**Background**
A distribution company is renewing the 35 kV rows in its indoor substations. It needs a metal-clad switchgear panel with a withdrawable circuit breaker, to switch, protect and earth one three-phase cable feeder. Panels stand side by side and share busbars. Station staff have no training or equipment for handling insulating gas.

**Goals**
- 40.5 kV, 50 Hz; 95 kV for one minute, 185 kV impulse.
- 1250 A continuous; 31.5 kA for 4 s and 80 kA peak, also through the earthing circuits.
- With the control supply dead, one person can close the breaker, and can trip it with the front door shut.
- Ready to close again within 10 s of closing.
- Mechanical interlocks: no moving a closed breaker, no earthing unless it is withdrawn, no rear access unless the cable is earthed.
- Live contacts are covered whenever the breaker is withdrawn.
- An arc in any high-voltage compartment vents upward.
- IP4X with all doors shut.

**Constraints**
- 400 panels a year, to GB/T 3906.
- Row pitch 1400 mm with flush sides; only electrical connections may cross. Base 2800 mm deep.
- M12 fixings 25 mm from the front and rear edges: at ±577.5 mm from the centre line in front, ±192.5 and ±577.5 mm behind.
- Power cables rise through a 990 x 300 mm opening centred 615 mm from the rear: three single cores of 630 mm², M12 lugs. Control cables rise through two 50 x 200 mm openings, 1290 mm apart, centred 200 mm from the front.
- At most 3000 mm high with lifting points, and 2500 kg. Front aisle 1800 mm.
- Indoors, −15 to +40 °C, with condensation. Supplies: 220 V DC, 230 V AC.
- The maker is a switchgear works with sheet-metal, casting and brazing shops. Its press brake can fold beside formed areas only in lengths up to 1.25 m. Panels are bolted together by two fitters; there is no welding on site.

The designer's answer:

**What 1400 mm does to 40.5 kV**

For 185 kV impulse I allow 300 mm in bare air. Three bare terminals of 130 mm with that air between them and to the walls need 3 x 130 + 4 x 300 = 1590 mm, so air alone does not fit. I set the poles at 300 mm centres and enclose their live metal in cast epoxy. Behind the partition, neighbouring 80 mm bars leave only 220 mm of air, so 5 mm glass-laminate barriers stand between the phases. Taping and sleeves cover the droppers and branch bars.

The no-gas rule excludes SF6. Vacuum interrupters need no filling and a contact gap of only 22 mm. A silicone jacket 9 to 11 mm thick fills the space between each ceramic and its epoxy pole.

**Stacking the compartments**

The breaker stands in front, with the instruments above its front edge. Busbars lie high behind it, current transformers below them, and cables at the rear over their floor opening. A partition at 1280 mm carries six epoxy contact boxes. Its middle sheet is stainless steel, against eddy currents.

Three busbars in one vertical plane at my 470 mm spacing would put the lowest bar's edge 32 mm above the busbar floor. I use a triangle instead, with the third bar 375 mm in front of the top one. At 80 kA the force there is at most 2 x 10⁻⁷ x 80 000² / 0.375 = 3.4 kN/m, so each of two epoxy spacers must take 3.4 x 1.4 / 2 = 2.4 kN, which the 80 kA test has to show.

Bars are 80 x 10 copper: 1250 / 800 = 1.6 A/mm². On site, links pass through three wall bushings and lap onto the busbar ends. Slits 2 mm wide join the bushing holes, so that no steel closes round one phase.

**Getting the breaker out**

A cassette at waist height would be shorter, but needs a lifting trolley in the aisle. A truck on floor rails needs none, only a ramp for their 14 mm step, which is not in the model yet. It is about 920 mm long and rolls straight out.

Two spring-loaded tongues lock the truck's drive beam to the front frame. From there a Tr30 x 6 screw drives the truck 612 mm. A push lever would be quicker, but the screw holds its place without a latch. The stroke is 102 whole turns, so the screw's keyway faces up at both ends, where a pawl from the breaker shaft can enter it.

In service the tulip contacts reach 27 mm past the tips of the fixed contacts. Each tulip has 24 CuCr1Zr fingers, 52 A apiece. Withdrawn, their mouths stand 585 mm away, with earthed steel shutters between. The shutters stand 322 mm from the live contact tips. Ramps on the truck move them by rollers and rockers, 274 mm down and 300 mm up, clear of the spouts.

**Closing with a dead supply**

A magnetic actuator needs current to close. A charged spring does not, and a hand lever can charge it. The closing spring gives (1290 + 4790) / 2 x 0.080 = 243 J. The contact and opening springs take an estimated 123 J.

Each contact spring is 89 mm long at 200 N/mm. Fitted at 76 mm and pressed 8 mm further, it gives 21 x 200 = 4200 N on the closed contacts. The cam is steep across the gap and flat while it presses these springs.

The gear motor turns the cam shaft at 48° a second. Charging peaks at 134 N m, against 240 N m rated. By hand that is 134 / 0.5 = 270 N on a 500 mm bar. The closed breaker rests on a prop latch and half shaft. A knob through the door turns a square bar, along which the truck's trip finger slides, so it trips at any truck position.

**Earthing from the front**

The earthing blades are at the rear and the operator is in front, so a 25 mm shaft of 42CrMo4 runs along the right wall to a pair of mitre gear segments. At an estimated 170 N m it winds up about 8° over 2.5 m. Blade speed must not depend on that or on the hand: past dead centre a spring throws the blades shut, and 55° of lost motion lets them run ahead.

**Interlocks as a chain**

- A closed breaker drops a pawl into the lead screw's keyway.
- An open front door drops another into the screw's collar.
- Away from the test position, a lever lifted by the truck bars the slide over the earthing port. It also holds the control plug and the front door.
- While that slide is up, and so whenever the cable is earthed, a guard keeps the crank off the screw.
- A hook on the blade shaft holds the rear doors until the blades lie on their knives. An open rear door keeps the earth on.

**Sheet metal for a flush row**

At 400 panels a year, laser cutting, punching and folding suit the enclosure better than large press tools. Most of it is 2 mm galvanised steel, bolted and riveted. The front and rear frames and the doors are welded before coating; the rear posts are roll formed.

Outside bolts sit in dimples 6 mm deep, which hide the 5.3 mm heads of the M8 bolts. The dimpled side sheets have slits in their flanges, so that no fold exceeds about 1030 mm. The slits are staggered, so each lies on a whole flange of the neighbouring sheet.

Poles, bushings, contact boxes and sensing insulators are epoxy, gelled under pressure round brass inserts: 1200 poles a year justify their moulds. Busbar insulators and spacers are cast, and transformer bodies are cast under vacuum. Tulips, terminals and arms are turned and silvered. Cam and latches are 16MnCr5, hardened and ground. Interrupters are brazed in the vacuum furnace; each cap meets the ceramic only with a 1.2 mm copper lip, which yields as it cools.

I buy the relay, status unit, gear motor, coils, dashpot, arresters, cable terminations, bearings, hinges, locks and two 100 W heaters against condensation.

**Order of assembly**

Floors and sills come first, then partitions with contact boxes, transformers and barriers. The left wall goes on next. The right side stays open, because transformers and busbars slide in from there. Earthing switch, busbar wall and instrument box follow, then the right wall, shutters, end frames, main roofs and lifting lugs. The truck is built aside and rolled in. Doors and the instrument-box roof come last.

**Check against the brief**

- **95 and 185 kV:** to be tested.
- **1250 A:** to be tested. An estimated 750 W leaves through some 11.3 m² of front, rear and roof, or about 66 W/m².
- **31.5 kA for 4 s, 80 kA, main circuit:** to be tested. The smallest bar section, at two bolt holes, is 530 mm²: 59 A/mm², about 80 K in 4 s.
- **The same, earthing circuits:** missed. Each phase's 16 mm braid is 201 mm² even if solid, so it carries 157 A/mm² and heats by well over 500 K. The truck's 25 x 10 earth shoe is also too small, at over 600 K. Both need more copper, 315 mm² at 100 A/mm². The braids' way between blade shaft and switch beam, and the shoe's room in the 34 mm between wheel and truck side, have still to be worked out.
- **Closing and tripping by hand:** tripping is provided, its force to be tested. Closing is missed in service: the hand lever and the closing button lie behind the front door, which is held shut there. By hand the breaker closes only in the test position. The spring can be charged there and racked in charged, but the closing button must work through the shut door by a sliding bar like the trip knob's, whose room and force are still to be worked out. A trip given during closing acts only once the cam has left its roller. This stays open: the delay must be worked out and timed, and the cam's 28° dwell shortened if a fault would be cleared too late.
- **Ready within 10 s:** to be tested. After a closing the gear must first catch up with the cam shaft's dog, so it makes a whole turn. At 30 rpm that would take 360° / 36 = 10 s, and run-up or a low supply would push it past the limit. So the gear motor makes 40 rpm: 360° / 48 = 7.5 s, or 7.5 / 0.85 = 8.8 s at 85 % voltage.
- **Interlocks:** missed in part. The chain above covers racking, earthing and the rear doors. But a closed breaker can be rolled out from the test position by drawing its tongues, and the upper rear cover, which opens onto the cable compartment, is only bolted. The breaker shaft must also bar the tongues, and the cover must come off only while a rear door is open, which must not shut again until the cover is back; both locks have still to be laid out. The model below has none of the changes that this section still asks for, and all of them hold up its release.
- **Covered contacts:** met: the shutters are 280 mm high over spouts 230 mm across, and the 7 mm gap between them lets no finger in. They close themselves but do not latch; they are padlocked by hand.
- **Arc venting:** met in layout, with a 900 x 380 roof opening under a hinged flap for the breaker, busbar and cable compartments. I claim no internal-arc class, because the rear doors have only their hinges and few locks. An arc could throw them open at someone behind, so they need hooks down their free edges like the front door's, a much stiffer post to hold them than the 60 x 8 mm bar between the doors, and an arc test.
- **IP4X:** missed. The 50 mm racking port and a 70 x 16 slot in the front door have no covers, and the trip knob leaves a 3 mm gap in its port. The port needs a cover, the slot a window, and the knob's gap a sealing ring between door and drive beam, clear of the knob so that it still turns back; all three have still to be laid out. The side walls' openings for wiring, access, earth links and coupling bolts also stand open at the ends of a row, and so do the bushings at its left end. A kit for each row must close them with blanking plates and plugs; on the left a plate must replace the bushings, and the busbar ends behind it need boots like those on the right. This kit has still to be laid out. The door handle's slot also stays open by 25 - 22 = 3 mm under the toe, and the doors' rims stand 25 - 24 = 1 mm off their frames, where a 1 mm wire must not enter. A hood for the toe, clear of the hook bar, and a seal for the rims have still to be laid out.
- **GB/T 3906:** open until the type tests pass and every miss in this list is corrected.
- **Row pitch:** missed by about 3 mm. Some rivets in the side walls have heads 1.7 mm proud, which meet those of the next panel, and the threaded collars for the blanking plate on the right stand out 1.5 mm. Both must become flush, with countersunk rivets or with studs and nuts inside; these joints have still to be worked out.
- **Base, fixings and power-cable opening:** met: 2800 mm deep, with 20 x 14 mm slots for M12 at the six places asked for, and a 990 x 300 mm opening centred 615 mm from the rear.
- **Control-cable openings:** met. They are cut to size and place. The sills' lower flanges would cover 8 mm of their 50 mm width, so the sills are notched there.
- **Height:** met, 2718 mm over the lugs.
- **Mass:** 1850 kg estimated, to be weighed. If two lugs take it all, each carries 9.1 kN on two M12 bolts.
- **Aisle:** met: of the 1800 mm, the door sweeps 1340 mm, and the truck leaves 880 mm free when rolled out.
- **Climate:** to be tested.
- **Supplies:** met at rated voltage: relay, motor and coils are bought for 220 V DC, the lamp switch for 230 V AC.
- **Work on site:** no welding; panels bolt together through 12 mm holes in their posts, and the busbar links are bolted too. A first row must show that two fitters can do it.
- **Volume and brake limit:** folds beside dimples and collars met, the longest 1230 mm on the partitions; output to be proved in production.

One more weak spot is the trip coil: it gives 60 N where an estimated 51 N is needed. It must be tested at low supply voltage. At 65 %, where a trip coil must still work, it gives 0.65 x 60 = 39 N at best, so a stronger coil has to be chosen first. The pull can fall with the square of the voltage, which asks for 51 / 0.65² = 121 N at full voltage. A 10 mm plunger saturates at about 100 N, so a thicker coil and its room have still to be worked out.

design.py (build123d, millimetres) builds the pieces and their assembly, and ends with product, the parts list, where each made piece names the folder of its shop programs. Its other words: bodies: what moves as one, the first standing still; joins: how the copies of a body hold; joints: a tree, each at 0 in the pose drawn; stops: copies that meet at the end of a range; loops: pins that close a linkage; couples: gears, screws, belts and cables; followers: pushed along until they touch; springs: their two ends; cables: drawn only; order: each copy with the way it comes from, and how far; show: about six seconds of the product at work; stands: false if it is held, hung or bolted down; mounted: what a wall, door or bench holds; yearly: how many are made in a year; spec: the ratings, loads, sizes and flows of such a product; drives: what moves each axis; tools: tool points with their payload; fills: oil, gas, sand, potting or vacuum in a vessel, not drawn. Part 1 of 8:

FILE: design.py
"""40.5 kV metal-clad withdrawable feeder panel, 1250 A: truck in the test position, breaker and earthing switch open."""
import math
from collections import defaultdict
from contextlib import contextmanager

from build123d import *


# ---------------------------------------------------------------- Sizes: stock and fastenings
SHEET, PLATE, RAIL_T = 2, 3, 4
SINK, SINK_D, COLLAR = 6, 22, 1.5  # dimples sink the outside bolts, so that panels stand flush in a row
PITCH = {4: 0.7, 5: 0.8, 6: 1, 8: 1.25, 10: 1.5, 12: 1.75, 16: 2}
CORE = {4: 3.3, 5: 4.2, 6: 5, 8: 6.8, 10: 8.5, 12: 10.2, 16: 14}
CLEAR = {4: 4.5, 5: 5.5, 6: 6.6, 8: 9, 10: 11, 12: 13.5, 16: 17.5}
FLATS = {6: 10, 8: 13, 10: 16, 12: 18, 16: 24}
HEX_HEAD = {6: 4, 8: 5.3, 10: 6.4, 12: 7.5}
FLANGE_HEAD = {6: (10, 14.2, 6.6), 8: (13, 18, 8.1), 10: (15, 22.3, 9.2), 12: (16, 26.6, 11.5)}  # DIN 6921: flats, flange, height
FLANGE_NUT = {6: (10, 14.2, 6), 8: (13, 17.9, 8), 10: (15, 21.8, 10)}  # DIN 6923
SOCKET_HEAD = {4: (7, 3), 5: (8.5, 4), 6: (10, 5), 8: (13, 6), 10: (16, 8), 16: (24, 14)}  # ISO 4762: head, key
INSERT = {8: (14, 18), 10: (18, 22), 12: (22, 22), 16: (28, 28)}  # diameter and depth of the moulded-in brass inserts
CONE_WASHER = {10: (23, 2.5), 12: (29, 3), 16: (39, 4)}  # DIN 6796, pressed flat: keeps the force on bolted copper
RUN_OUT = 2  # pitches of drilled hole under a thread

# ---------------------------------------------------------------- Sizes: enclosure
WIDTH, DEPTH, ROOF, BOX_TOP = 1400, 2800, 2650, 2550
HALF = WIDTH / 2
LINING, RAIL_X = HALF - SHEET, HALF - SHEET - SINK  # inner faces of the side sheets and of their dimples
POST_Y, BOX_Y, MIDDLE_POST, BUSBAR_Y, REAR_POST_Y = 50, 635, (1215, 1285), 2220, 2755  # seams of the side walls
BAND, LIP, SEAM_X, RAIL_RIVET_X = 52, 30, 682, 678  # floor and roof flanges, flanges of the side sheets, their rivet lines
POST_FACE, MIDDLE_FLANGE = 60, 80
OPENING = HALF - POST_FACE
MID_HEIGHT = ROOF / 2
FLANGE_SLIT, SLITS_Z = (10, 2), ((700, 1560), (940, 1860))  # dimpled sheets are folded in lengths; each slit lies on a whole flange of the neighbour
SEAM_RIVET, POST_RIVETS = 6.4, (200, 780, 1260, 1950, 2480)  # structural rivets
COUPLING_Z = [MID_HEIGHT + side * step for side in (-1, 1) for step in (100, 430, 760, 1090)]  # holes for the next panel
FLOORS = {"Front floor": (10, BOX_Y), "Breaker floor": (BOX_Y, 1226), "Transformer floor": (1226, 1982), "Cable floor": (1982, DEPTH - 3)}
SILL_BOLTS = (85, 320, 555, 720, 955, 1185, 1365, 1615, 1885, 2155, 2375, 2715)
SILL_HOLES = (870, 1035, 1550, 1760, 2550)
ROOFS = {"Box roof": (LIP + 1, BOX_Y), "Breaker roof": (BOX_Y + SHEET, 1250), "Busbar roof": (1250, BUSBAR_Y), "Cable roof": (BUSBAR_Y, DEPTH - LIP - 1)}
ROOF_BOLTS = (100, 330, 560, 720, 1185, 1320, 1955, 2170, 2350, 2715)
FOUNDATION_SLOT, FOUNDATION_PITCH, FOUNDATION_EDGE = (20, 14), 385, 25
CABLE_OPENING, CABLE_Y = (990, 300), DEPTH - 615
CONTROL_OPENING, CONTROL_X, CONTROL_Y = (50, 200), 645, 200
BOX_FLOOR_Z, MIDDLE_RAIL, END_RAIL, REAR_RAIL_Z = 1836, 90, 50, 1520
TRACK_TOP = 14
WALL_Y, WALL_HALF, WALL_JOINTS, WALL_LIP = 1280, 660, (SHEET, 850, 1790, ROOF - SHEET), 615  # partition behind the truck
WALL_BOLTS = ((120, 790), (910, 1730), (1850, 2550))
BUSBAR_FLOOR_Z, BUSBAR_WALL_Y, HATCH_Z = 1320, BUSBAR_Y - SHEET, 2000
BUSHINGS = [(1905, 1862), (1905, 2332), (1530, 2332)]
BUSHING_HOLE, EDDY_SLIT, BUSHING_ROOM = 236, 2, 160
BLANKING_BOLTS = [(y, z) for y in (BUSHINGS[2][0] - BUSHING_ROOM - 15, BUSHINGS[0][0] + BUSHING_ROOM + 15) for _, z in BUSHINGS[:2]]
SUPPORT_X, SPACERS_X, HATCH, HATCH_PITCH, HATCH_BOLTS = 90, (-170, 170), (400, 900), 550, (400, 934)  # insulators of the busbars, and the openings beside them
WIRE_PORT, WIRE_PORT_AT, ACCESS, ACCESS_AT = 84, (197, 2040), (184, 200), (1078, 288)
BOX_HOLES, BOX_SLOT = [(y, z) for y in (100, 335, 570) for z in (1882, 1933)], (560, 1989)
BOX_FLOOR_RIVETS, BOX_WALL_RIVETS = [(y, 1817) for y in (120, 345, 570)], [(658, z) for z in (1713, 2333, 2362)]
BUSBAR_WALL_RIVETS, HANGER_RIVETS = [(2197, 2154), (2197, 2189)], [(1982, 1498), (1816, 1498), (1816, 1407)]
STIFFENER_Y, STIFFENER_RIVETS = 1120, (406, 1388, 2418)
TRUNK_Y, TRUNK, TRUNK_BOLTS = 190, (236, 74), (200, 968)
SIDE_RAIL_Y, SIDE_RAIL_Z, LOOM_Y = 363, 2215, 195
LUG_X, LUG_Y, LUG, LUG_T = 668, (BOX_Y + 2 * SHEET, BUSBAR_WALL_Y - SHEET), (54, 68), 10
LUG_TAIL, LUG_BOLTS = (560, 646), (2510, 2600)  # the lugs reach through the roof and hang in shear on the cross walls
VENT, VENT_Y, FLAP_HINGE_X = (900, 380), (945, 1735, 2505), 400  # a relief flap over each high-voltage compartment
EARTH_X, EARTH_BAR_Y, EARTH_BAR_Z, EARTH_SLOT = 590, 2693, 71, (70, 26)
WIREWAY_X, WIREWAY_Y, WIREWAY_LENGTH, WIREWAY_Z = 634, 1470, 2300, 27
KEY_X, SWITCH_Y, SWITCH_Z = 671, 2650, 1080  # operating shaft and blade shaft of the earthing switch

# ---------------------------------------------------------------- Sizes: main circuit
BUSHING_FLANGE, BUSHING_BOLTS, BUSHING_PROUD = (300, 35), 250, 222
POLES, CONTACT_ROWS = (-300, 0, 300), (1080, 1560)
BAR_W, BAR_T, BAR_EDGE, BAR_Y, NUT_PLATE, TAPE = 80, 10, 2, 1540, (70, 12), 6  # 1.6 A/mm2
BUSBAR_SPAN = (-420, 420)  # on site, links pass through the bushings, lap on the rear of these ends and are taped
CONTACT_D, CONTACT_LENGTH, CONTACT_FLOOR, WASHER_ROOM = 49, 80, 21, 40  # fixed contact 49 for 1250 A
BOX_BOLTS, BOX_DEPTH = (240, 280), BAR_Y + BAR_T / 2 - WALL_Y - PLATE
CT_Y, SHELF_Z, SHELF_T, CT_HEIGHT, CT_AXIS, CT_BOLTS = 1760, 275, 5, 460, 315, (200, 400)
CT_TOP, CT_PADS, WINDING, WINDINGS_Y, LEAD_HOLE = SHELF_Z + CT_HEIGHT, (140, 175), (120, 200, 44), (-46, 2), 8
BOX_SNOUT, SLEEVE_T, BARRIER_T, CROSS_BARRIER_Y, CROSS_BARRIER_Z = 170, 4, 5, 1420, (560, 930)
SHELF_BOLTS, SIDE_BARRIER_BOLTS = [(1865, 248), (1940, 248)], [(1747, 975), (2190, 975)]
POST_Z, POST_HEAD_Y, POST_LENGTH = 800, 2310, 400  # the live knives stay 325 under the busbar floor
ARRESTER_Y, STOOL_Z, CLEAT_Z, LUG_BOLT_Y, LEAD_BOLT_Y = 2480, 40, 200, CABLE_Y - 50, 2260
# Bent bars: thickness, width and centre line in (y, z)
BARS = {"Low branch bar": (BAR_T, BAR_W, [(BAR_Y, 1520), (BAR_Y, 1770), (1895, 1770), (1895, BUSHINGS[0][1] + 40)]),
        "Slanted branch bar": (BAR_T, BAR_W, [(BAR_Y, 1520), (BAR_Y, 1885), (1895, 2240), (1895, BUSHINGS[1][1] + 40)]),
        "Dropper bar": (BAR_T, BAR_W, [(BAR_Y, 1120), (BAR_Y, CT_TOP + 5), (CT_Y - 120, CT_TOP + 5)]),
        "Feeder bar": (BAR_T, BAR_W, [(CT_Y + 120, CT_TOP + 5), (POST_HEAD_Y - 13, CT_TOP + 5), (POST_HEAD_Y - 13, POST_Z + 35)]),
        "Primary bar": (20, BAR_W, [(-195, CT_HEIGHT - 10), (-85, CT_HEIGHT - 10), (-85, CT_AXIS), (85, CT_AXIS), (85, CT_HEIGHT - 10), (195, CT_HEIGHT - 10)]),
        "Earth strip": (BAR_T, 40, [(200, 7), (2620, 7), (2620, EARTH_BAR_Z - 10), (EARTH_BAR_Y + 30, EARTH_BAR_Z - 10)]),
        "Earth shoe": (BAR_T, 25, [(100, 134), (190, 134), (330, 27), (390, 27), (425, 44)]),
        "Earth stool": (BAR_T, 40, [(2540, 7), (2620, 7), (2620, EARTH_BAR_Z - 10), (EARTH_BAR_Y + 30, EARTH_BAR_Z - 10)])}

# ---------------------------------------------------------------- Sizes: earthing switch
SWITCH_CHEEK_X, SWITCH_BEAM_Y, BLADE_X, BLADE, BLADE_BOLTS, SPACER_R = 592, POST_HEAD_Y + POST_LENGTH, 50, 425, (45, 80), 330
BLADE_OPEN, JAW_PLAY, BLADE_SPRING = 110, 0.6, 22
CATCH_PIVOT, CATCH_DISC, CATCH_SWING, CATCH_OFF = (-60, 38), 90, 10, 10
STOP_LUG, STOP_TURN, STOP_PIN, HOOK_ARC, HOOK_SWEEP = (90, 50), 205, 25, (140, 158), 92
TOGGLE, TOGGLE_OPEN, TOGGLE_ANCHOR, TOGGLE_X, TOGGLE_POST, KNIFE_TOP = 70, 52, 260, -648, 20, 165
MITRE_MODULE, MITRE_TEETH, SEGMENT_TEETH, MITRE_HUB, MITRE_PIN, MITRE_BACK = 4, 20, 8, 50, 57, 66  # opening takes 170 N m at most: 240 MPa at a tooth's root
KEY_D, KEY_FLATS, KEY_PORT, KEY_SHOULDER, LOCKING_FLATS = 25, 17, 26, 24, (18, 35, 53)
LOST_MOTION, SLEEVE_D, SLEEVE_Y, SLEEVE_DEPTH, DRIVE_PIN_Y = 55, 40, 2510, 38, 2528  # past the dead centre the spring runs 52 degrees ahead of the hand
BRACKETS_Y, BRACKET_T, BRACKET_BOLTS = (SWITCH_Y - MITRE_BACK - 4.2, SWITCH_Y + 56), 20, 90

# ---------------------------------------------------------------- Sizes: interlock between earthing and racking
PORT_BLOCK, PORT_BOLTS, PORT_LIFT, PORT_COVER, PORT_KNOB_Z = (48, 100, 36), 82, 30, (-15, 2), -7  # heights are from the key's axis
PORT_SLIDE_Y, PORT_SLIDE_W, KNOB_SLOT, PORT_TOE, PORT_HEAD = SHEET + PORT_BLOCK[2] + 0.3, 40, 6.8, (600, 795.5), (596, 1777.5)
GUARD_PIVOT, GUARD_Y, GUARD_W, GUARD_TAB_X, GUARD_FOOT, GUARD_SWING = (230, 806), 30, 20, 610, (460, 580), 4.5

# ---------------------------------------------------------------- Sizes: tracks and shutters
TRACK_X, TRACK_Y = 515, (12, 1268)
SHUTTER, SHUTTER_Y, ROD_X, ROD_Y, ROD_SPAN = (1266, 280), 1133, 555, 1110, (650, 2015)
SHUTTER_FLANGE, SHUTTER_GAP, PADLOCK_HOLE, SHUTTER_BONDS, SHUTTER_EARTH = 45, 7, 8.5, ((1110, 1160), (1125, 1480)), (-605, 1345)
CARRIER_X, ROCKER_X, ROCKER_Y, ROCKER_Z, CARRIER_BOLTS = 666, 640, 580, (260, 630), [(847, 300), (907, 300)]
ROCKER_LEAN, ROCKER_LENGTH, ROLLER_ARM, RETURN_ARM, RETURN_Z, RAMP_ANGLE = 14.5, 615, 160, 220, 900, 35
LEG_Y = (ROD_Y, 1160)
SHUTTER_TRAVEL = [2 * (y - ROCKER_Y) * math.tan(math.radians(ROCKER_LEAN)) for y in LEG_Y]
LEG_PIN_Z = [z + way * travel / 2 + 20 / math.cos(math.radians(ROCKER_LEAN)) for z, way, travel in zip(ROCKER_Z, (1, -1), SHUTTER_TRAVEL)]

# ---------------------------------------------------------------- Sizes: truck and racking
STROKE, CHASSIS_T, TRUCK_X = 612, 5, 585  # 102 whole turns of the lead screw
SHIELD_Y, SHIELD_TOP, TRUCK_Y, TRUCK_TAIL = 68, 1700, (70, 470), WALL_Y - STROKE
BASE_Z, DECK_Z, DECK_FLANGE, RIB_Y, RIB_DEPTH = 144, 690, 80, 210, 65
WHEEL_D, WHEEL_X, WHEEL_W, AXLES_Y = 120, 516, 35, (150, 555)
AXLE_Z = TRACK_TOP + WHEEL_D / 2
SCREW_X, SCREW_Z, SCREW_D, SCREW_PITCH, NUT_Y = -150, 713, 30, 6, 125  # Tr30 x 6 locks itself
PAWL_Y, PAWL, PAWL_STEM, PAWL_DROP, SCREW_KEYWAY = 172, (52, 10), 20, 6, (8, 5)
SCREW_END = PAWL_Y + 8 + STROKE
COLLAR_D, DOOR_PAWL_AT, DOOR_PAWL_SWING, WEDGE_AT = 50, (-10, SCREW_Z + 22), 2.4, (0, SCREW_Z - 80)
BEAM_Y, BEAM_HALF, BLOCK_Y = 14, 600, (18, 48)
KNOBS_X, TONGUE_TRAVEL, TONGUE_PINS = (400, 520), 20, ((430, 0), (570, 23))
SHOE_X, EARTH_RAIL_X = 570.5, 580

# ---------------------------------------------------------------- Sizes: spring mechanism
# Needles, pivots, cam and teeth are assembled with a synthetic low-temperature grease, NLGI 2.
CHEEK_X, CHEEK_T, CHEEK_Y, CHEEK_BOLT_Z = 410, 15, (110, TRUCK_Y[1] - CHASSIS_T), DECK_Z - 45
CAM_SHAFT, MAIN_SHAFT, LEVER, SWING = (185, 440), (270, 540), 100, 28
GEAR_MODULE, GEAR_TEETH, PINION_TEETH, GEAR_X, GEAR_T, GEAR_BORE = 2, 90, 18, -449, 16, 38
DOG_D, DOG_TOOTH, DOG_T, DOG_TURN = 80, 5, 20, -111  # the pawl's places are measured from the dog's face, which stands at this angle
DRIVE_PIVOT, DRIVE_TAIL, DRIVE_EYE, DRIVE_OFF, DRIVE_PULL, LIFT_OUT = (46, -48.4), (-16, -49), (31, 0), 6, 101, 108
RATCHET_X, HAND_LEVER, HAND_BAR = -494.5, (135, 30, 25), (18, 60)
MOTOR_AT = (CAM_SHAFT[0], CAM_SHAFT[1] - GEAR_MODULE * (GEAR_TEETH + PINION_TEETH) / 2)
MAIN_D, HUB_D, ROLLER_D, LATCH_ROLLER, ROLLER_ROOM, LATCH_T = 55, 72, 40, 30, 24, 12
CAM_X, FINGER_X, CRANK_X, CRANK, CHARGED = 340, 378, 430, 40, 185  # the closing latch holds the crank 5 degrees past its dead centre
CAM_LAW = ((187, 0), (202, 10), (212, 10), (232, 2.4), (287, 1.6), (307, 0))  # turn and steepness: fast across the gap, flat where the contact springs are pressed
CAM_DROP, NEEDLES = 335, (22, 22)
FLYWHEEL, FLYWHEEL_X, FLYWHEEL_SEAT = (200, 40), 160, 46
KEYS = {CAM_X + 10: (40, 12, 20), FINGER_X + 10: (36, 10, 20), RATCHET_X + 22.5: (30, 8, 45), CRANK_X + 10: (30, 8, 20)}  # seat, and the key's width and length
KEY_SIZES = {8: (7, 4), 10: (8, 5), 12: (8, 5)}  # DIN 6885: height, and depth in the shaft
REACH, RISE = LEVER * math.cos(math.radians(SWING / 2)), LEVER * math.sin(math.radians(SWING / 2))
REAR_EYE, FRONT_EYE = (MAIN_SHAFT[0] + REACH, MAIN_SHAFT[1] - RISE), (MAIN_SHAFT[0] - REACH, MAIN_SHAFT[1] + RISE)
CAM_EYE, TOP_EYE = (MAIN_SHAFT[0] - RISE, MAIN_SHAFT[1] - REACH), (MAIN_SHAFT[0] + RISE, MAIN_SHAFT[1] + REACH)
PROP, LATCH_X, LATCH_TAIL, LATCH_SPRING, COIL_STROKE = 85, 385, 70, ((50, -8), (55, -110)), 22
PROP_OFFSET, PROP_NOSE, PROP_TAIL, OVERTRAVEL = 12, 9, 130, 1.5  # the 9.2 kN of the closed breaker reach the half shaft as 850 N
PROP_SWING = math.degrees(math.asin((PROP_OFFSET + LATCH_ROLLER / 2) / math.hypot(PROP, PROP_NOSE)) - math.atan(PROP_NOSE / PROP))
TRIP_PIVOT, CLOSING_PIVOT = (REAR_EYE[0] + PROP_OFFSET, FRONT_EYE[1] - LATCH_ROLLER / 2 - PROP - OVERTRAVEL), (CAM_SHAFT[0] + 15.5 + PROP, 385)
HALF_SHAFT, HALF_LEAN, HALF_SWING = (TRIP_PIVOT[0], TRIP_PIVOT[1] - PROP_TAIL - 0.5), 5, (-17, 5)  # at rest it overlaps the latch's tail by 2.3
PADDLE_X, PADDLE, PADDLE_PIN, LIFTING_PIN = -370, 55, 45, 7
PLUNGERS = {"trip": (PADDLE_X, HALF_SHAFT[0] - 25.7, HALF_SHAFT[1] - PADDLE), "closing": (LATCH_X, CLOSING_PIVOT[0] - 8, CLOSING_PIVOT[1] - LATCH_TAIL)}  # their tips at rest
LOCK_Y, LOCK_STUD_Z, LOCK_STEM, LOCK_FOOT_Z, LOCK_LIFT = 311, 250, 16, 48, 12
TRIP_BAR, TRIP_FINGER, KNOB_SWING = 10, 30, 42
SLIDE_X, SLIDE_T, SLIDE_LEGS = -SCREW_X - TRIP_FINGER + 1, 6, ((112, 28), (HALF_SHAFT[0] + 60, 12))  # middle and width of each leg
SLIDE_LIFT, DASHPOT_STROKE = 2 * TRIP_FINGER * math.sin(math.radians(KNOB_SWING / 2)), 20
TIE_BAR, CLOSING_X, OPENING_X = (270, 175), 498, -150
CLOSING_REACH, CLOSING_LEAN, ANCHOR_HEAD, CRANK_NOSE, NOSE_RAMP, BEARING_SEAT = 340, -48, 45, 82, 30, 61.98
CHARGE_FLAG_X, CHARGE_FLAG_T, CHARGE_FLAG, CHARGE_SHOWN, FLAG_SEAT, FLAG_PRESS = -90, 20, 88, 222, 43, 0.05  # both flags show behind the door's low window
POSITION_X, POSITION_Y, POSITION_ARM, POSITION_STEM, POSITION_SHOWN, FLAG_WINDOW = 50, 88, 185, (12, 5), (80, 350), (30, 22)
POSITION_DROP = 2 * POSITION_ARM * math.sin(math.radians(SWING / 2))

# ---------------------------------------------------------------- Sizes: tension springs
EYE_HOLE, LATCH_EYE = 6, 16
IN_HOLE = LATCH_EYE - math.sqrt(LATCH_EYE ** 2 - LATCH_T ** 2) - EYE_HOLE  # an eye that hangs in a latch bears on both edges of the hole
TENSION_SPRINGS = {  # bore, wire, and the diameters of the seats that its two eyes lie on
    "Toggle spring": (36, 8, (16, 16)), "Return spring": (12, 3, (7, 7)), "Tongue spring": (9.6, 1.2, (3.9, 3.9)),
    "Closing spring": (66, 13, (30, 47)), "Opening spring": (28, 6, (25, 16)),
    "Prop spring": (LATCH_EYE, 2.5, (6.5, IN_HOLE)), "Paddle spring": (LATCH_EYE, 2, (6.5, IN_HOLE)), "Latch spring": (LATCH_EYE, 1.5, (6.5, IN_HOLE))}

# ---------------------------------------------------------------- Sizes: poles
POLE_Y, GAP, FORK = 330, 22, 64
FORK_LIFT = 2 * FORK * math.sin(math.radians(SWING / 2))  # the gap, 8 of wipe, and 1 that is given back as the roller settles on the latch
SEAT_Z = MAIN_SHAFT[1] - FORK_LIFT / 2
CONTACT_SPRING = (24, 100)  # its ends above the fork
ROD_Z, SLIDING_Z, STEM_Z, BOTTLE_Z, LEDGE_Z, POLE_TOP = 705, 1020, 1173, 1230, 1520, 1640
CAP_R, CAP_H, CAP_FLOOR, CERAMIC_LENGTH, BELLOWS_LENGTH, TIP_T, TIP_Z = 55.2, 15, 6, 250, 80, 10, 1353
POLE_FOOT, POLE_BOLTS, BOTTLE_BORE, TERMINAL_BOLTS = 240, 196, 144, 82
ARM_SEAT, ARM_LENGTH, TULIP_SEAT, TERMINAL_FLOOR = 58, 424, 352, 52
ROD_TOP, STUD_Z, STUD_THREAD = SEAT_Z + CONTACT_SPRING[1] + 10, 614, 33  # the stud's thread sets each pole's gap and wipe by 4 either way
SKIRT, GUIDE_FLANGE, GUIDE_LENGTH, GUIDE_RELIEF = 230, (100, 10), 20, 4
BAND_GROOVE, BAND_LIP = (40, 30.4), 38.8  # the sliding contact lies between two lips
TULIP_LENGTH, TULIP_D, FINGERS, FINGER_T, FINGER_SLIT, GARTER_COIL = 130, 59, 24, 4, 1, 10
ARM_NECK, TULIP_LIP, TULIP_GRIP = 47.6, 6, 0.08
SAW_D, SAW_STOP = 63, (54, 26)  # the slits run out with the saw, this far from the axis and from the middle
ARM_FLATS, SLIDING_FLATS, STEM_FLATS, STUD_FLATS = (41, TULIP_SEAT - 26, TULIP_SEAT - 6), (30, 124, 144), (30, 0, 64), (17, 37, 47)  # across, from and to

# ---------------------------------------------------------------- Sizes: doors; a spot is (to the right, up) for one who faces the door
DOOR_PROUD, DOOR_FLANGE, DOOR_SWING, HINGE_OFF, DOOR_LIFT = 25, 24, 120, (7, 19), 15
DOOR_X, DOOR_SPLIT, BREAKER_DOOR_Z, BOX_DOOR_Z, STRIP = (-664, 648), -7, (18, 1890), (1908, 2530), (58, 5)
BREAKER_HINGES, BOX_HINGES, REAR_HINGES = (100, 440, 780, 1120, 1460, 1800), (1964, 2220, 2476), (100, 770, 1440)
GRILLES, GRILLE, GRILLE_PITCH, DIAMOND = [(-232, 1504), (244, 1504), (6, 298)], (12, 8), 25.5, 15
FRONT_PANE, REAR_PANE, PANE_T, PANE_RIM, RIM_T, GASKET_T = (376, 236), (206, 316), 6, 26, 10, 2.5
RATING_PLATE, RATING_AT, TRIP_AT, VIEW_SLOT = (128, 85), (6, 1729), (-SCREW_X, SCREW_Z), (510, 642)
HANDLE_AT, HANDLE_PROUD, HANDLE_SWING, HANDLE_T, TOE, HANDLE_BASE = (554, 880), 23, 50, 15, 48, (18, 36)
BAR_LIFT = 2 * TOE * math.sin(math.radians(HANDLE_SWING / 2))
HOOK_BAR_X, BAR_GAP, BAR_STUDS, HOOKS_Z, HOOK_PIN_Y = (566, 633), 2, [(600, z) for z in (200, 1040, 1560)], (280, 600, 1270, 1650), 10
RELAY_AT, RELAY_FRONT, RELAY_BODY, RACK_HOLES = (-295, 2351), 430, (445, 170), (465.1, 101.6)  # 19 inch rack, 4U
LINKS_X, LINKS_Z, LABEL_DROP = [-483 + 76 * k for k in range(6)], (2044, 2143), 49
METER_WINDOW, METER_AT, STATUS_AT, STATUS_BODY, BOX_LOCK_AT = (348, 202), (334, 2342), (313, 2091), (220, 165), (77, 2255)
REAR_HALF, REAR_DOOR_Z, COVER_Z, REAR_WINDOW, REAR_WINDOWS = 680, (20, 1560), (1568, 2640), (166, 276), ((335, 1173), (310, 267))
COVER_LAMP_AT, LAMP_SWITCH_AT, REAR_LOCK_AT, MAGNET_AT, INDICATOR_AT = (-176, 2057), (590, 205), (-58, 795), (-150, 630), (-342, 770)
REAR_HOOK_X, CAM_DEPTH, LAMP_HOLE, LAMP_PITCH, LAMP_RECESS = 137, DOOR_PROUD + 8, 100, 130, 22

# ---------------------------------------------------------------- Sizes: secondary wiring and interlocks
HARNESS, PLATE_Z, PLATE_PROUD, RAILS_Z, DUCTS_Z = (-340, 105), (1880, 2320), 36, (2000, 2210), (1915, 2095)
SOCKET_X, SOCKET_AT, CARRIER_SPAN = 450, (70, 1760), (446, 584)
SERVICE_PIVOT, SERVICE_SWING, STAPLE_Z, BOND_X, BOND_LUG = (138, 1795), 12, 1748, 595, (30, 50, 10)

# ---------------------------------------------------------------- Features
X, Y, Z = Vector(1, 0, 0), Vector(0, 1, 0), Vector(0, 0, 1)
SIDES, CENTRE, FAR = (-1, 1), [(0, 0)], 3000
SKETCH_PLANES = {"X": (Plane.YZ, X), "Y": (Plane.XZ, Y), "Z": (Plane.XY, Z)}


def polar(radius, angle, about=(0, 0)):
    return about[0] + radius * math.cos(math.radians(angle)), about[1] + radius * math.sin(math.radians(angle))


def beside(pivot, spot):
    return pivot[0] + spot[0], pivot[1] + spot[1]


def swung(spot, angle):
    return tuple(Vector(*spot).rotate(Axis.Z, angle))[:2]


def grid(xs, ys):
    return [(x, y) for x in xs for y in ys]


def row(count, pitch, middle=0):
    return [middle + (k - (count - 1) / 2) * pitch for k in range(count)]


def corners(wide, high, about=(0, 0)):
    return grid(row(2, wide, about[0]), row(2, high, about[1]))


def rectangle(x0, y0, x1, y1, radius=0):
    return [(x0, y0, radius), (x1, y0, radius), (x1, y1, radius), (x0, y1, radius)]


def at(x=0, y=0, z=0, up=Z, along=None, turn=0):
    """A place whose z points up and whose x points along, turned about its z."""
    return Plane((x, y, z), along or (Y if abs(up.X) > 0.7 else X), up).location * Rot(0, 0, turn)


def facing(place):
    return Plane(place).z_dir


def outline(points, plane=Plane.XY):
    """A sketch of a closed outline; a third number rounds a corner."""
    tips, spots = [Vector(*point[:2]) for point in points], []
    for point, before, tip, after in zip(points, tips[-1:] + tips, tips, tips[1:] + tips[:1]):
        if len(point) > 2 and point[2]:
            back, on = (before - tip).normalized(), (after - tip).normalized()
            half = math.radians(back.get_angle(on)) / 2
            leg, rise = point[2] / math.tan(half), point[2] / math.sin(half) - point[2]
            spots.append([tip + back * leg, tip + (back + on).normalized() * rise, tip + on * leg])
        else:
            spots.append([tip])
    with BuildSketch(plane) as sketch:
        with BuildLine():
            for corner, following in zip(spots, spots[1:] + spots[:1]):
                if len(corner) == 3:
                    ThreePointArc(*corner)
                if (corner[-1] - following[0]).length > 1e-6:
                    Line(corner[-1], following[0])
        make_face()
    return sketch.sketch


def prism(points, start, end, axis="Z", mode=Mode.ADD):
    """Extrudes an outline along an axis; the points are (y, z), (x, z) or (x, y)."""
    plane, way = SKETCH_PLANES[axis]
    extrude(outline(points, Plane(way * start, plane.x_dir, plane.z_dir)), end - start, dir=way, mode=mode)


def block(xs, ys, zs, radius=0, mode=Mode.ADD):
    prism(rectangle(xs[0], ys[0], xs[1], ys[1], radius), *zs, mode=mode)


def pads(size, spots, start, end, radius=0, axis="Z", mode=Mode.ADD):
    """Extrudes circles of a diameter, or rectangles (wide, high), at spots."""
    plane, way = SKETCH_PLANES[axis]
    with BuildSketch(Plane(way * start, plane.x_dir, plane.z_dir)) as sketch:
        with Locations(*spots):
            if not isinstance(size, tuple):
                Circle(size / 2)
            elif 2 * radius == min(size):
                SlotOverall(max(size), min(size), rotation=90 * (size[1] > size[0]))
            elif radius:
                RectangleRounded(*size, radius)
            else:
                Rectangle(*size)
    extrude(sketch.sketch, end - start, dir=way, mode=mode)


def holes(size, spots=CENTRE, start=-FAR, end=FAR, radius=0, axis="Z"):
    pads(size, spots, start, end, radius, axis, Mode.SUBTRACT)


def turned(points, mode=Mode.ADD):
    """Revolves an outline of (radius, z) about z."""
    revolve(outline(points, Plane.XZ), Axis.Z, mode=mode)


def shaft(start, *steps, bore=0, edge=0.5):
    """Turns steps of (diameter, end) from start, with the end edges broken."""
    rim, z = [], start
    for d, end in steps:
        rim, z = rim + [(d / 2, z), (d / 2, end)], end
    if edge:
        first, last = rim[0][0], rim[-1][0]
        rim = [(first - edge, start), (first, start + edge), *rim[1:-1], (last, z - edge), (last - edge, z)]
    turned([(bore / 2, start), *rim, (bore / 2, z)])


def sheds(root, tip, places, wide):
    """The rim of insulator sheds with drafted flanks and round tips."""
    apex = root + 3 * (tip - root)
    draft = math.sin(math.atan2(wide / 2, apex - root))
    radius = (apex - tip) * draft / (1 - draft)
    return [point for z in places for point in ((root, z - wide / 2), (apex, z, radius), (root, z + wide / 2))]


def ribs(root, tip, places, wide, edge=1.5):
    flank = [(root, wide / 2), (tip - edge, wide / 3), (tip, wide / 3 - edge)]
    return [(r, z + side * half) for z in places for side in SIDES for r, half in flank[::-side]]


def skirts(root, tip, places, wide):
    """The rim of thin rubber sheds that slope outward."""
    return [point for z in places for point in ((root, z - wide / 2), (tip, z - wide / 2 - 2), (tip, z - wide / 2), (root, z + wide / 2))]


def lever(hub, length, eye, start, end):
    """A flat lever along x between a hub and an eye of these radii."""
    lean = math.degrees(math.acos((hub - eye) / length))
    with BuildSketch(Plane.XY.offset(start)) as sketch:
        with BuildLine():
            back = CenterArc((0, 0), hub, lean, 360 - 2 * lean)
            nose = CenterArc((length, 0), eye, -lean, 2 * lean)
            Line(back @ 1, nose @ 0)
            Line(nose @ 1, back @ 0)
        make_face()
    extrude(sketch.sketch, end - start, dir=Z)


def fold(points, t, start, end, axis, inside=0):
    """Extrudes a folded section: the points follow one face, and the metal lies to their left."""
    inside, tips = inside or (t if SHEET < t < 6 else 1.25 * t), [Vector(*point) for point in points]
    lefts = [Z.cross(b - a).normalized() for a, b in zip(tips, tips[1:])]
    near, far = [], []
    for tip, before, after in zip(tips, lefts[:1] + lefts, lefts + lefts[-1:]):
        turn, twin = round(before.cross(after).Z, 6), tip + (before + after) * (t / (1 + before.dot(after)))
        near.append((tip.X, tip.Y, turn and inside + t * (turn > 0)))
        far.append((twin.X, twin.Y, turn and inside + t * (turn < 0)))
    prism(near + far[::-1], start, end, axis)


def channel(across, flanges, t, span, axis):
    """A web on z = 0 with a flange of each height at its edges; negative heights turn it over."""
    points = [(across[0], flanges[0])] * bool(flanges[0]) + [(across[0], 0), (across[1], 0)] + [(across[1], flanges[1])] * bool(flanges[1])
    fold(points if sum(flanges) > 0 else points[::-1], t, *span, axis)


def tray(xs, ys, t, sides, ends, side_span=None, end_span=None):
    """A pan with flanges at its sides (in x) and ends (in y), and relieved corners."""
    relief = 2.5 * t
    short = lambda span, flanges: (span[0] + relief * bool(flanges[0]), span[1] - relief * bool(flanges[1]))
    channel(xs, sides, t, side_span or short(ys, ends), "Y")
    channel(ys, ends, t, end_span or short(xs, sides), "X")


def hexagon(flats, start, end, mode=Mode.ADD):
    prism([polar(flats / math.sqrt(3), 60 * k) for k in range(6)], start, end, mode=mode)


def cross_hole(d, z, angle, length=40):
    """A hole square to the z axis, at an angle from x."""
    with Locations(at(0, 0, z, Vector(*polar(1, angle)), Z)):
        Cylinder(d / 2, length, mode=Mode.SUBTRACT)


def spanner_flats(across_flats, start, end):
    holes((20, 60), grid(row(2, across_flats + 20), [0]), start, end)


def other_hand():
    mirror(about=Plane.XY, mode=Mode.REPLACE)


def sleeve(bore, *steps):
    """A plain ring that stands on z = 0."""
    with BuildPart() as ring:
        shaft(0, *steps, bore=bore, edge=0)
    return ring.part


def tension_spring(name, span, *pins):
    """The room that a spring takes, from eye to eye, on pins that stand span apart. With one pin, its other end hangs in a latch."""
    bore, wire, seats = TENSION_SPRINGS[name]
    first = (seats[0] + wire) / 2
    with BuildPart() as coil:
        shaft(0, (bore + 2 * wire, span + sum(seats) / 2 + wire), bore=bore, edge=0.45 * wire)
        for d, z in zip(pins, (first, first + span)):
            holes(d, [(0, z)], axis="Y")
        if len(pins) == 1:
            block((-FAR, FAR), row(2, LATCH_T), (first + span - LATCH_T, FAR), mode=Mode.SUBTRACT)
    return coil.part


def tooth_flank(module, teeth, backlash):
    """Radius and half angle along an involute flank of 20 degrees, from the root to the tip."""
    pitch, involute = module * teeth / 2, lambda angle: math.tan(angle) - angle
    base = pitch * math.cos(math.radians(20))
    half = (math.pi * module / 2 - backlash) / (2 * pitch) + involute(math.radians(20))
    first = max(base, pitch - 1.25 * module)
    radii = [first + (pitch + module - first) * k / 4 for k in range(5)]
    return [(r, math.degrees(half - involute(math.acos(min(base / r, 1))))) for r in radii]


def tooth(module, teeth, backlash, plane=Plane.XY):
    """A sketch of one tooth along x, rooted a little inside the root circle."""
    flank, root = tooth_flank(module, teeth, backlash), module * (teeth / 2 - 1.6)
    with BuildSketch(plane) as sketch:
        with BuildLine():
            low, high = (Spline(*[polar(r, side * angle) for r, angle in flank]) for side in SIDES)
            Line(low @ 1, high @ 1)
            Polyline(high @ 0, polar(root, flank[0][1]), polar(root, -flank[0][1]), low @ 0)
        make_face()
    return sketch.sketch


def fixing_holes(name):
    """Forms and drills the seats of all screws and rivets that the layout puts through a piece."""
    def revolved(*rim):
        return Solid.revolve(Face(Wire.make_polygon([(0, 0, rim[0][1]), *((r, 0, z) for r, z in rim), (0, 0, rim[-1][1])])), 360, Axis.Z)

    raised, sunk = [], []
    for seat, d, _, deep, form in FIXINGS[name].values():
        r = d / 2
        if form == "dimple":
            raised.append(seat * revolved((SINK_D / 2 + SINK, -deep), (SINK_D / 2, -deep - SINK)))
            sunk.append(seat * revolved((SINK_D / 2 + SINK, 0), (SINK_D / 2, -SINK), (r, -SINK), (r, -SINK - deep)))
        elif form == "collar":
            raised.append(seat * revolved((r + deep / 2, -deep), (r + deep / 2, -deep - COLLAR)))
            sunk.append(seat * revolved((r, 0), (r, -deep - COLLAR)))
        elif form == "thread":
            floor = -deep - RUN_OUT * PITCH[d]
            sunk.append(seat * revolved((r, 0), (r, -deep), (CORE[d] / 2, -deep), (CORE[d] / 2, floor), (0.05, floor - 0.3 * CORE[d])))
        else:
            sunk.append(seat * revolved((r, 0), (r, -deep)))
    if raised:
        add(raised)
    if sunk:
        add(sunk, mode=Mode.SUBTRACT)


# ---------------------------------------------------------------- Parts list
PIECES = {}
LIGHT_GREY, WHITE, TEAL, TRUCK_GREY, RED, BLACK = (f"{colour} paint" for colour in ("#cfd6d2", "#e4e8e8", "#008489", "#8d9396", "#b3261c", "#1b1d28"))
GALVANISED, PLATED, STRONG = ("galvanised steel DX51D", "zinc steel"), ("mild steel S235", "zinc steel"), ("structural steel S355", "zinc steel")
FRAME, DOOR, CHASSIS = ("mild steel S235", WHITE), ("steel DC01", LIGHT_GREY), ("mild steel S235", TRUCK_GREY)
COPPER, SILVERED, SLEEVED = ("copper ETP", "copper"), ("copper ETP", "silver"), ("copper ETP", "#b8482a paint")
EPOXY, LAMINATE, RUBBER = ("cast epoxy", "#7d1a0e plastic"), ("GPO-3 laminate", "#a8412e plastic"), ("rubber EPDM", "black rubber")
PIN_STEEL, CASE_HARDENED, SPRING_STEEL = ("steel C45", "zinc steel"), ("case-hardening steel 16MnCr5", "blackened steel"), ("spring steel", "blackened steel")
TEMPERED, BEARING_STEEL, BRONZE = ("alloy steel 42CrMo4", "blackened steel"), ("bearing steel 100Cr6", "ground steel"), ("bronze CuSn12", "bronze")


def title(make):
    return make.__name__.removeprefix("make_").replace("_", " ").capitalize()


def listed(**entry):
    def enter(make):
        PIECES[title(make)] = entry if "bought" in entry else {"folder": make.__name__.removeprefix("make_"), **entry}
        return make
    return enter


def made(material, finish, **words):
    return listed(material=material, finish=finish, **words)


def bought(name, material, finish, grams, **words):
    return listed(bought=name, material=material, finish=finish, grams=grams, **words)


def thread(d, start, end, male=False, pitch=None):
    """A thread between two points, or between two heights on the z axis."""
    start, end = ((0, 0, point) if isinstance(point, (int, float)) else tuple(point) for point in (start, end))
    return {"male": male, "d": d, "pitch": pitch or PITCH[d], "from": start, "to": end}


# ---------------------------------------------------------------- Fasteners

def make_hex_bolt(d, length):
    with BuildPart() as bolt:
        hexagon(FLATS[d], 0, HEX_HEAD[d])
        pads(d, CENTRE, -length, 0)
    return bolt.part


def make_flange_bolt(d, length):
    flats, flange, high = FLANGE_HEAD[d]
    with BuildPart() as bolt:
        shaft(-length, (d, 0), (flange, d / 5), edge=0)
        hexagon(flats, 0, high)
    return bolt.part


def make_cap_screw(d, length):
    head, key = SOCKET_HEAD[d]
    with BuildPart() as screw:
        shaft(-length, (d, 0), (head, d), edge=d / 16)
        hexagon(key, 0.45 * d, d, Mode.SUBTRACT)
    return screw.part


def make_nut(d):
    flats, flange, high = FLANGE_NUT[d]
    with BuildPart() as nut:
        pads(flange, CENTRE, 0, d / 5)
        hexagon(flats, 0, high)
        holes(d)
    return nut.part


def make_sprung_bolt(d, length):
    wide, t = CONE_WASHER[d]
    with BuildPart() as bolt:
        shaft(t - length, (d, 0), (wide, t), edge=0)
        hexagon(FLATS[d], t, t + HEX_HEAD[d])
    return bolt.part


def make_sprung_screw(d, length):
    (wide, t), (head, key) = CONE_WASHER[d], SOCKET_HEAD[d]
    with BuildPart() as screw:
        shaft(t - length, (d, 0), (wide, t), (head, t + d), edge=d / 16)
        hexagon(key, t + 0.45 * d, t + d, Mode.SUBTRACT)
    return screw.part


def make_sprung_nut(d):
    wide, t = CONE_WASHER[d]
    with BuildPart() as nut:
        pads(wide, CENTRE, 0, t)
        hexagon(FLATS[d], t, t + 0.9 * d)
        holes(d)
    return nut.part


def make_lock_nut(d):
    with BuildPart() as nut:
        hexagon(FLATS[d], 0, d / 2)
        holes(d)
    return nut.part


@bought("slotted pan head shoulder screw DIN 923 M8, shoulder 10 x 3.2, with locking patch", "steel, class 5.8", "zinc steel", 13, threads=[thread(8, -3.2, -12.2, male=True)])
def make_shoulder_screw():
    with BuildPart() as screw:
        shaft(-12.2, (8, -3.2), (10, 0), (16, 3.8))
        holes((2, 20), CENTRE, 1.9, 3.8)
    return screw.part


def make_clinch_stud(d, length):
    with BuildPart() as stud:
        shaft(-SHEET, (d + 0.08, 0), (d, length - SHEET), edge=0)
    return stud.part


def make_insert(d):
    outside, deep = INSERT[d]
    with BuildPart() as insert:
        shaft(-deep - 3, (outside, 0), edge=0)
        holes(d, CENTRE, -deep, 0)
    return insert.part


def make_rivet(d, grip):
    with BuildPart() as rivet:
        turned([(0, 0.35 * d), (0.5 * d, 0.35 * d), (d, 0.1 * d), (d, 0), (d / 2, 0), (d / 2, -grip), (0.72 * d, -grip), (0.55 * d, -grip - d), (0, -grip - d)])
    return rivet.part


def make_dowel(d, length):
    with BuildPart() as pin:
        shaft(0, (d, length))
    return pin.part


def make_anchor_pin(d, length):
    with BuildPart() as pin:
        shaft(0, (d, length - 11.5), (0.65 * d, length - 6.5), (d, length))
    return pin.part


def make_grommet(hole, groove):
    with BuildPart() as grommet:
        shaft(-groove - 2, (hole + 2, -groove), (hole, 0), (hole + 5, 2), bore=hole - 6)
    return grommet.part


@listed(bought="DIN6799 12")
def make_retaining_clip():
    with BuildPart() as clip:
        shaft(0, (23, 1.3), bore=12, edge=0)
        holes((12, 10), [(6, 0)])
    return clip.part


def clip_groove(start):
    """The end of a 16 pin with the groove of a DIN 6799 clip."""
    return (12, start + 1.5), (15.95, start + 4.5)


# ---------------------------------------------------------------- Enclosure

def pan(span, depth):
    """A floor or roof pan; its side flanges end at the corner posts."""
    flanged = max(span[0], POST_Y) + 0.25, min(span[1], REAR_POST_Y) - 0.25
    channel((-HALF, HALF), (depth, depth), SHEET, flanged, "Y")
    block((-HALF + 5, HALF - 5) if depth > 0 else (-HALF + LIP + 2, HALF - LIP - 2), (span[0] + 0.25, span[1] - 0.25), (0, math.copysign(SHEET, depth)))
    for end, post in zip(span, flanged):
        if abs(end - post) > 1:
            holes((2 * LIP + 4, abs(end - post)), grid((-HALF, HALF), [(end + post) / 2]))
    spare = [(y, math.copysign(BAND / 2, depth)) for y in SILL_HOLES if span[0] < y < span[1]]
    if spare:
        holes(14, spare, axis="X")


@made(*GALVANISED)
def make_front_floor():
    with BuildPart() as floor:
        pan(FLOORS["Front floor"], BAND)
        holes(FOUNDATION_SLOT, grid(row(2, 3 * FOUNDATION_PITCH), [FOUNDATION_EDGE]), radius=7)
        holes(CONTROL_OPENING, grid(row(2, 2 * CONTROL_X), [CONTROL_Y]))
        fixing_holes("Front floor")
    return floor.part


@made(*GALVANISED)
def make_breaker_floor():
    with BuildPart() as floor:
        pan(FLOORS["Breaker floor"], BAND)
        fixing_holes("Breaker floor")
    return floor.part


@made(*GALVANISED)
def make_transformer_floor():
    with BuildPart() as floor:
        pan(FLOORS["Transformer floor"], BAND)
        fixing_holes("Transformer floor")
    return floor.part


@made(*GALVANISED)
def make_cable_floor():
    with BuildPart() as floor:
        pan(FLOORS["Cable floor"], BAND)
        holes(FOUNDATION_SLOT, grid(row(4, FOUNDATION_PITCH), [DEPTH - FOUNDATION_EDGE]), radius=7)
        holes(CABLE_OPENING, [(0, CABLE_Y)])
        fixing_holes("Cable floor")
    return floor.part


def side_rail(span):
    """A channel behind the flanges of the pans, along the depth."""
    channel(row(2, BAND - SHEET), (LIP, LIP), RAIL_T, span, "X")
    spare = [(y, 0) for y in SILL_HOLES if span[0] < y < span[1]]
    if spare:
        holes(16, spare, -1, RAIL_T + 1)


@made(*GALVANISED)
def make_sill():
    with BuildPart() as sill:
        side_rail((POST_Y + 1, REAR_POST_Y - 1))
        holes((CONTROL_OPENING[1], BAND), [(CONTROL_Y, 0)], RAIL_X - CONTROL_X - CONTROL_OPENING[0] / 2, LIP + 1)  # clears the control cables
        fixing_holes("Sill")
    return sill.part


@made(*GALVANISED)
def make_box_rail():
    with BuildPart() as rail:
        side_rail((POST_Y + 1, BOX_Y - 1))
        fixing_holes("Box rail")
    return rail.part


@made(*GALVANISED)
def make_roof_rail():
    with BuildPart() as rail:
        side_rail((BOX_Y + 5, REAR_POST_Y - 1))
        fixing_holes("Roof rail")
    return rail.part


def shaft_notch(y):
    """Lets the earthing shaft through a flange of the right wall."""
    holes((10, 30), [(y, SWITCH_Z)], HALF - KEY_X - 14, LIP + 1)


def side_sheet(span, top, right=False):
    tray(span, (BAND, top - BAND), SHEET, (LIP, LIP), (LIP, LIP))
    holes(FLANGE_SLIT, [(y, z) for y, heights in zip(span, SLITS_Z) for z in heights])
    if span[0] == POST_Y:
        holes(WIRE_PORT, [WIRE_PORT_AT])
        holes(22, BOX_HOLES)
        holes((50, 26), [BOX_SLOT])
    if span[1] == REAR_POST_Y:
        holes(EARTH_SLOT, [(EARTH_BAR_Y, EARTH_BAR_Z + BAR_T / 2)], -1, SHEET + 1)  # passes a link that laps on top of the earth bar
    if right:
        for y in span:
            shaft_notch(y)
        other_hand()


@made(*GALVANISED)
def make_front_side_left():
    with BuildPart() as sheet:
        side_sheet((POST_Y, BOX_Y), BOX_TOP)
        fixing_holes("Front side left")
    return sheet.part

@made(*GALVANISED)
def make_front_side_right():
    with BuildPart() as sheet:
        side_sheet((POST_Y, BOX_Y), BOX_TOP, right=True)
        fixing_holes("Front side right")
    return sheet.part


@made(*GALVANISED)
def make_breaker_side_left():
    with BuildPart() as sheet:
        side_sheet((BOX_Y, MIDDLE_POST[0]), ROOF)
        holes(ACCESS, [ACCESS_AT], radius=10)
        fixing_holes("Breaker side left")
    return sheet.part


@made(*GALVANISED)
def make_breaker_side_right():
    with BuildPart() as sheet:
        side_sheet((BOX_Y, MIDDLE_POST[0]), ROOF, right=True)
        fixing_holes("Breaker side right")
    return sheet.part


@made(*GALVANISED)
def make_busbar_side_left():
    with BuildPart() as sheet:
        side_sheet((MIDDLE_POST[1], BUSBAR_Y), ROOF)
        holes(BUSHING_HOLE, BUSHINGS)
        for (y0, z0), (y1, z1) in zip(BUSHINGS, BUSHINGS[1:]):  # no steel closes round one phase
            holes((abs(y1 - y0) or EDDY_SLIT, abs(z1 - z0) or EDDY_SLIT), [((y0 + y1) / 2, (z0 + z1) / 2)])
        fixing_holes("Busbar side left")
    return sheet.part


@made(*GALVANISED)
def make_busbar_side_right():
    with BuildPart() as sheet:
        side_sheet((MIDDLE_POST[1], BUSBAR_Y), ROOF, right=True)
        prism(round_busbars(BUSHING_ROOM), -SHEET, 0, mode=Mode.SUBTRACT)  # takes the flanges of the next panel's bushings
        fixing_holes("Busbar side right")
    return sheet.part


@made(*GALVANISED)
def make_rear_side_left():
    with BuildPart() as sheet:
        side_sheet((BUSBAR_Y, REAR_POST_Y), ROOF)
        fixing_holes("Rear side left")
    return sheet.part


@made(*GALVANISED)
def make_rear_side_right():
    with BuildPart() as sheet:
        side_sheet((BUSBAR_Y, REAR_POST_Y), ROOF, right=True)
        fixing_holes("Rear side right")
    return sheet.part


def round_busbars(margin, radius=0):
    (rear, low), _, (front, high) = BUSHINGS
    return rectangle(front - margin, low - margin, rear + margin, high + margin, radius)


@made(*LAMINATE)
def make_blanking_plate():  # closes the busbar openings at the end of a row
    with BuildPart() as plate:
        prism(round_busbars(BUSHING_ROOM + 30, 10), 0, 5)
        fixing_holes("Blanking plate")
    return plate.part


def middle_post():
    channel(MIDDLE_POST, (LIP, MIDDLE_FLANGE), SHEET, (BAND, ROOF - BAND), "Y")
    holes(12, grid([1262], COUPLING_Z))


@made(*GALVANISED)
def make_middle_post_left():
    with BuildPart() as post:
        middle_post()
        fixing_holes("Middle post left")
    return post.part


@made(*GALVANISED)
def make_middle_post_right():
    with BuildPart() as post:
        middle_post()
        holes(KEY_PORT, [(SWITCH_Z, HALF - KEY_X)], WALL_Y, FAR, axis="X")
        shaft_notch(MIDDLE_POST[0])
        other_hand()
        fixing_holes("Middle post right")
    return post.part


def front_post():
    channel((0, POST_Y), (POST_FACE, LIP), SHEET, (0, BOX_TOP), "Y")
    holes(12, grid([POST_Y / 2], COUPLING_Z))


@made(*FRAME)
def make_front_post_left():
    with BuildPart() as post:
        front_post()
        fixing_holes("Front post left")
    return post.part


@made(*FRAME)
def make_front_post_right():
    with BuildPart() as post:
        front_post()
        holes(KEY_PORT, [(SWITCH_Z, HALF - KEY_X)], -1, SHEET + 1, axis="X")
        holes((PORT_LIFT + 9, KNOB_SLOT), [(SWITCH_Z + PORT_KNOB_Z + PORT_LIFT / 2, HALF - KEY_X)], -1, SHEET + 1, KNOB_SLOT / 2, "X")
        shaft_notch(POST_Y)
        other_hand()
        fixing_holes("Front post right")
    return post.part


@made(*FRAME)
def make_rear_post():
    with BuildPart() as post:
        channel((REAR_POST_Y - DEPTH, 0), (LIP, POST_FACE), SHEET, (-MID_HEIGHT, MID_HEIGHT), "Y")
        holes(12, [((REAR_POST_Y - DEPTH) / 2, z - MID_HEIGHT) for z in COUPLING_Z])
        fixing_holes("Rear post")
    return post.part


@made(*FRAME)
def make_middle_rail():
    with BuildPart() as rail:
        channel((0, MIDDLE_RAIL), (LIP, LIP), SHEET, (-WALL_LIP, WALL_LIP), "X")
        block((-OPENING, OPENING), (5, MIDDLE_RAIL - 5), (0, SHEET))
        fixing_holes("Middle rail")
    return rail.part


@made(*FRAME)
def make_head_rail():
    with BuildPart() as rail:
        channel((0, END_RAIL), (LIP, LIP), SHEET, (-OPENING, OPENING), "X")
        fixing_holes("Head rail")
    return rail.part


@made(*FRAME)
def make_rear_rail():
    with BuildPart() as rail:
        channel((0, END_RAIL), (0, 16), SHEET, (-OPENING, OPENING), "X")
    return rail.part


@made(*FRAME)
def make_threshold():
    with BuildPart() as bar:
        block(row(2, 2 * OPENING + 60), (SHEET, 10), (0, 10))
    return bar.part


@made(*FRAME)
def make_box_mullion():
    with BuildPart() as bar:
        pads((60, 8), CENTRE, BOX_FLOOR_Z + MIDDLE_RAIL, BOX_TOP - END_RAIL)
    return bar.part


@made(*FRAME)
def make_rear_mullion():
    with BuildPart() as bar:
        pads((60, 8), CENTRE, END_RAIL, REAR_RAIL_Z)
    return bar.part


def partition(number):
    """One of three sheets across the panel; its z points to the front, and its lips to the rear."""
    span = WALL_JOINTS[number:number + 2]
    channel(span, (-36 * (number > 0), -36), PLATE, (-WALL_LIP, WALL_LIP), "X")
    block((-WALL_HALF, WALL_HALF), (span[0] + 7.5 * (number > 0), min(span[1] - 7.5, ROOF - BAND - 1)), (-PLATE, 0))


@made(*GALVANISED)
def make_lower_partition():
    with BuildPart() as wall:
        partition(0)
        holes((60, 2 * BAND + 2), grid(row(2, 2 * WIREWAY_X + 58), [0]))
        holes((70, 28), grid(row(2, 2 * EARTH_X + 28), [0]))
        fixing_holes("Lower partition")
    return wall.part


@made("stainless steel 304", "stainless steel")  # not magnetic, against eddy currents round the phases
def make_contact_partition():
    with BuildPart() as wall:
        partition(1)
        holes(BUSHING_HOLE, grid(POLES, CONTACT_ROWS))
        holes((32, 30), [(KEY_X, SWITCH_Z)])
        fixing_holes("Contact partition")
    return wall.part


@made(*GALVANISED)
def make_upper_partition():
    with BuildPart() as wall:
        partition(2)
        fixing_holes("Upper partition")
    return wall.part


@made(*GALVANISED)
def make_busbar_floor():
    with BuildPart() as floor:
        channel((WALL_Y + PLATE, BUSBAR_WALL_Y - SHEET), (-LIP, -LIP), SHEET, (-WALL_LIP, WALL_LIP), "X")
        block((-LINING + 3, LINING - 3), (MIDDLE_POST[1] + 3, BUSBAR_WALL_Y - 7), (-SHEET, 0))
        fixing_holes("Busbar floor")
    return floor.part
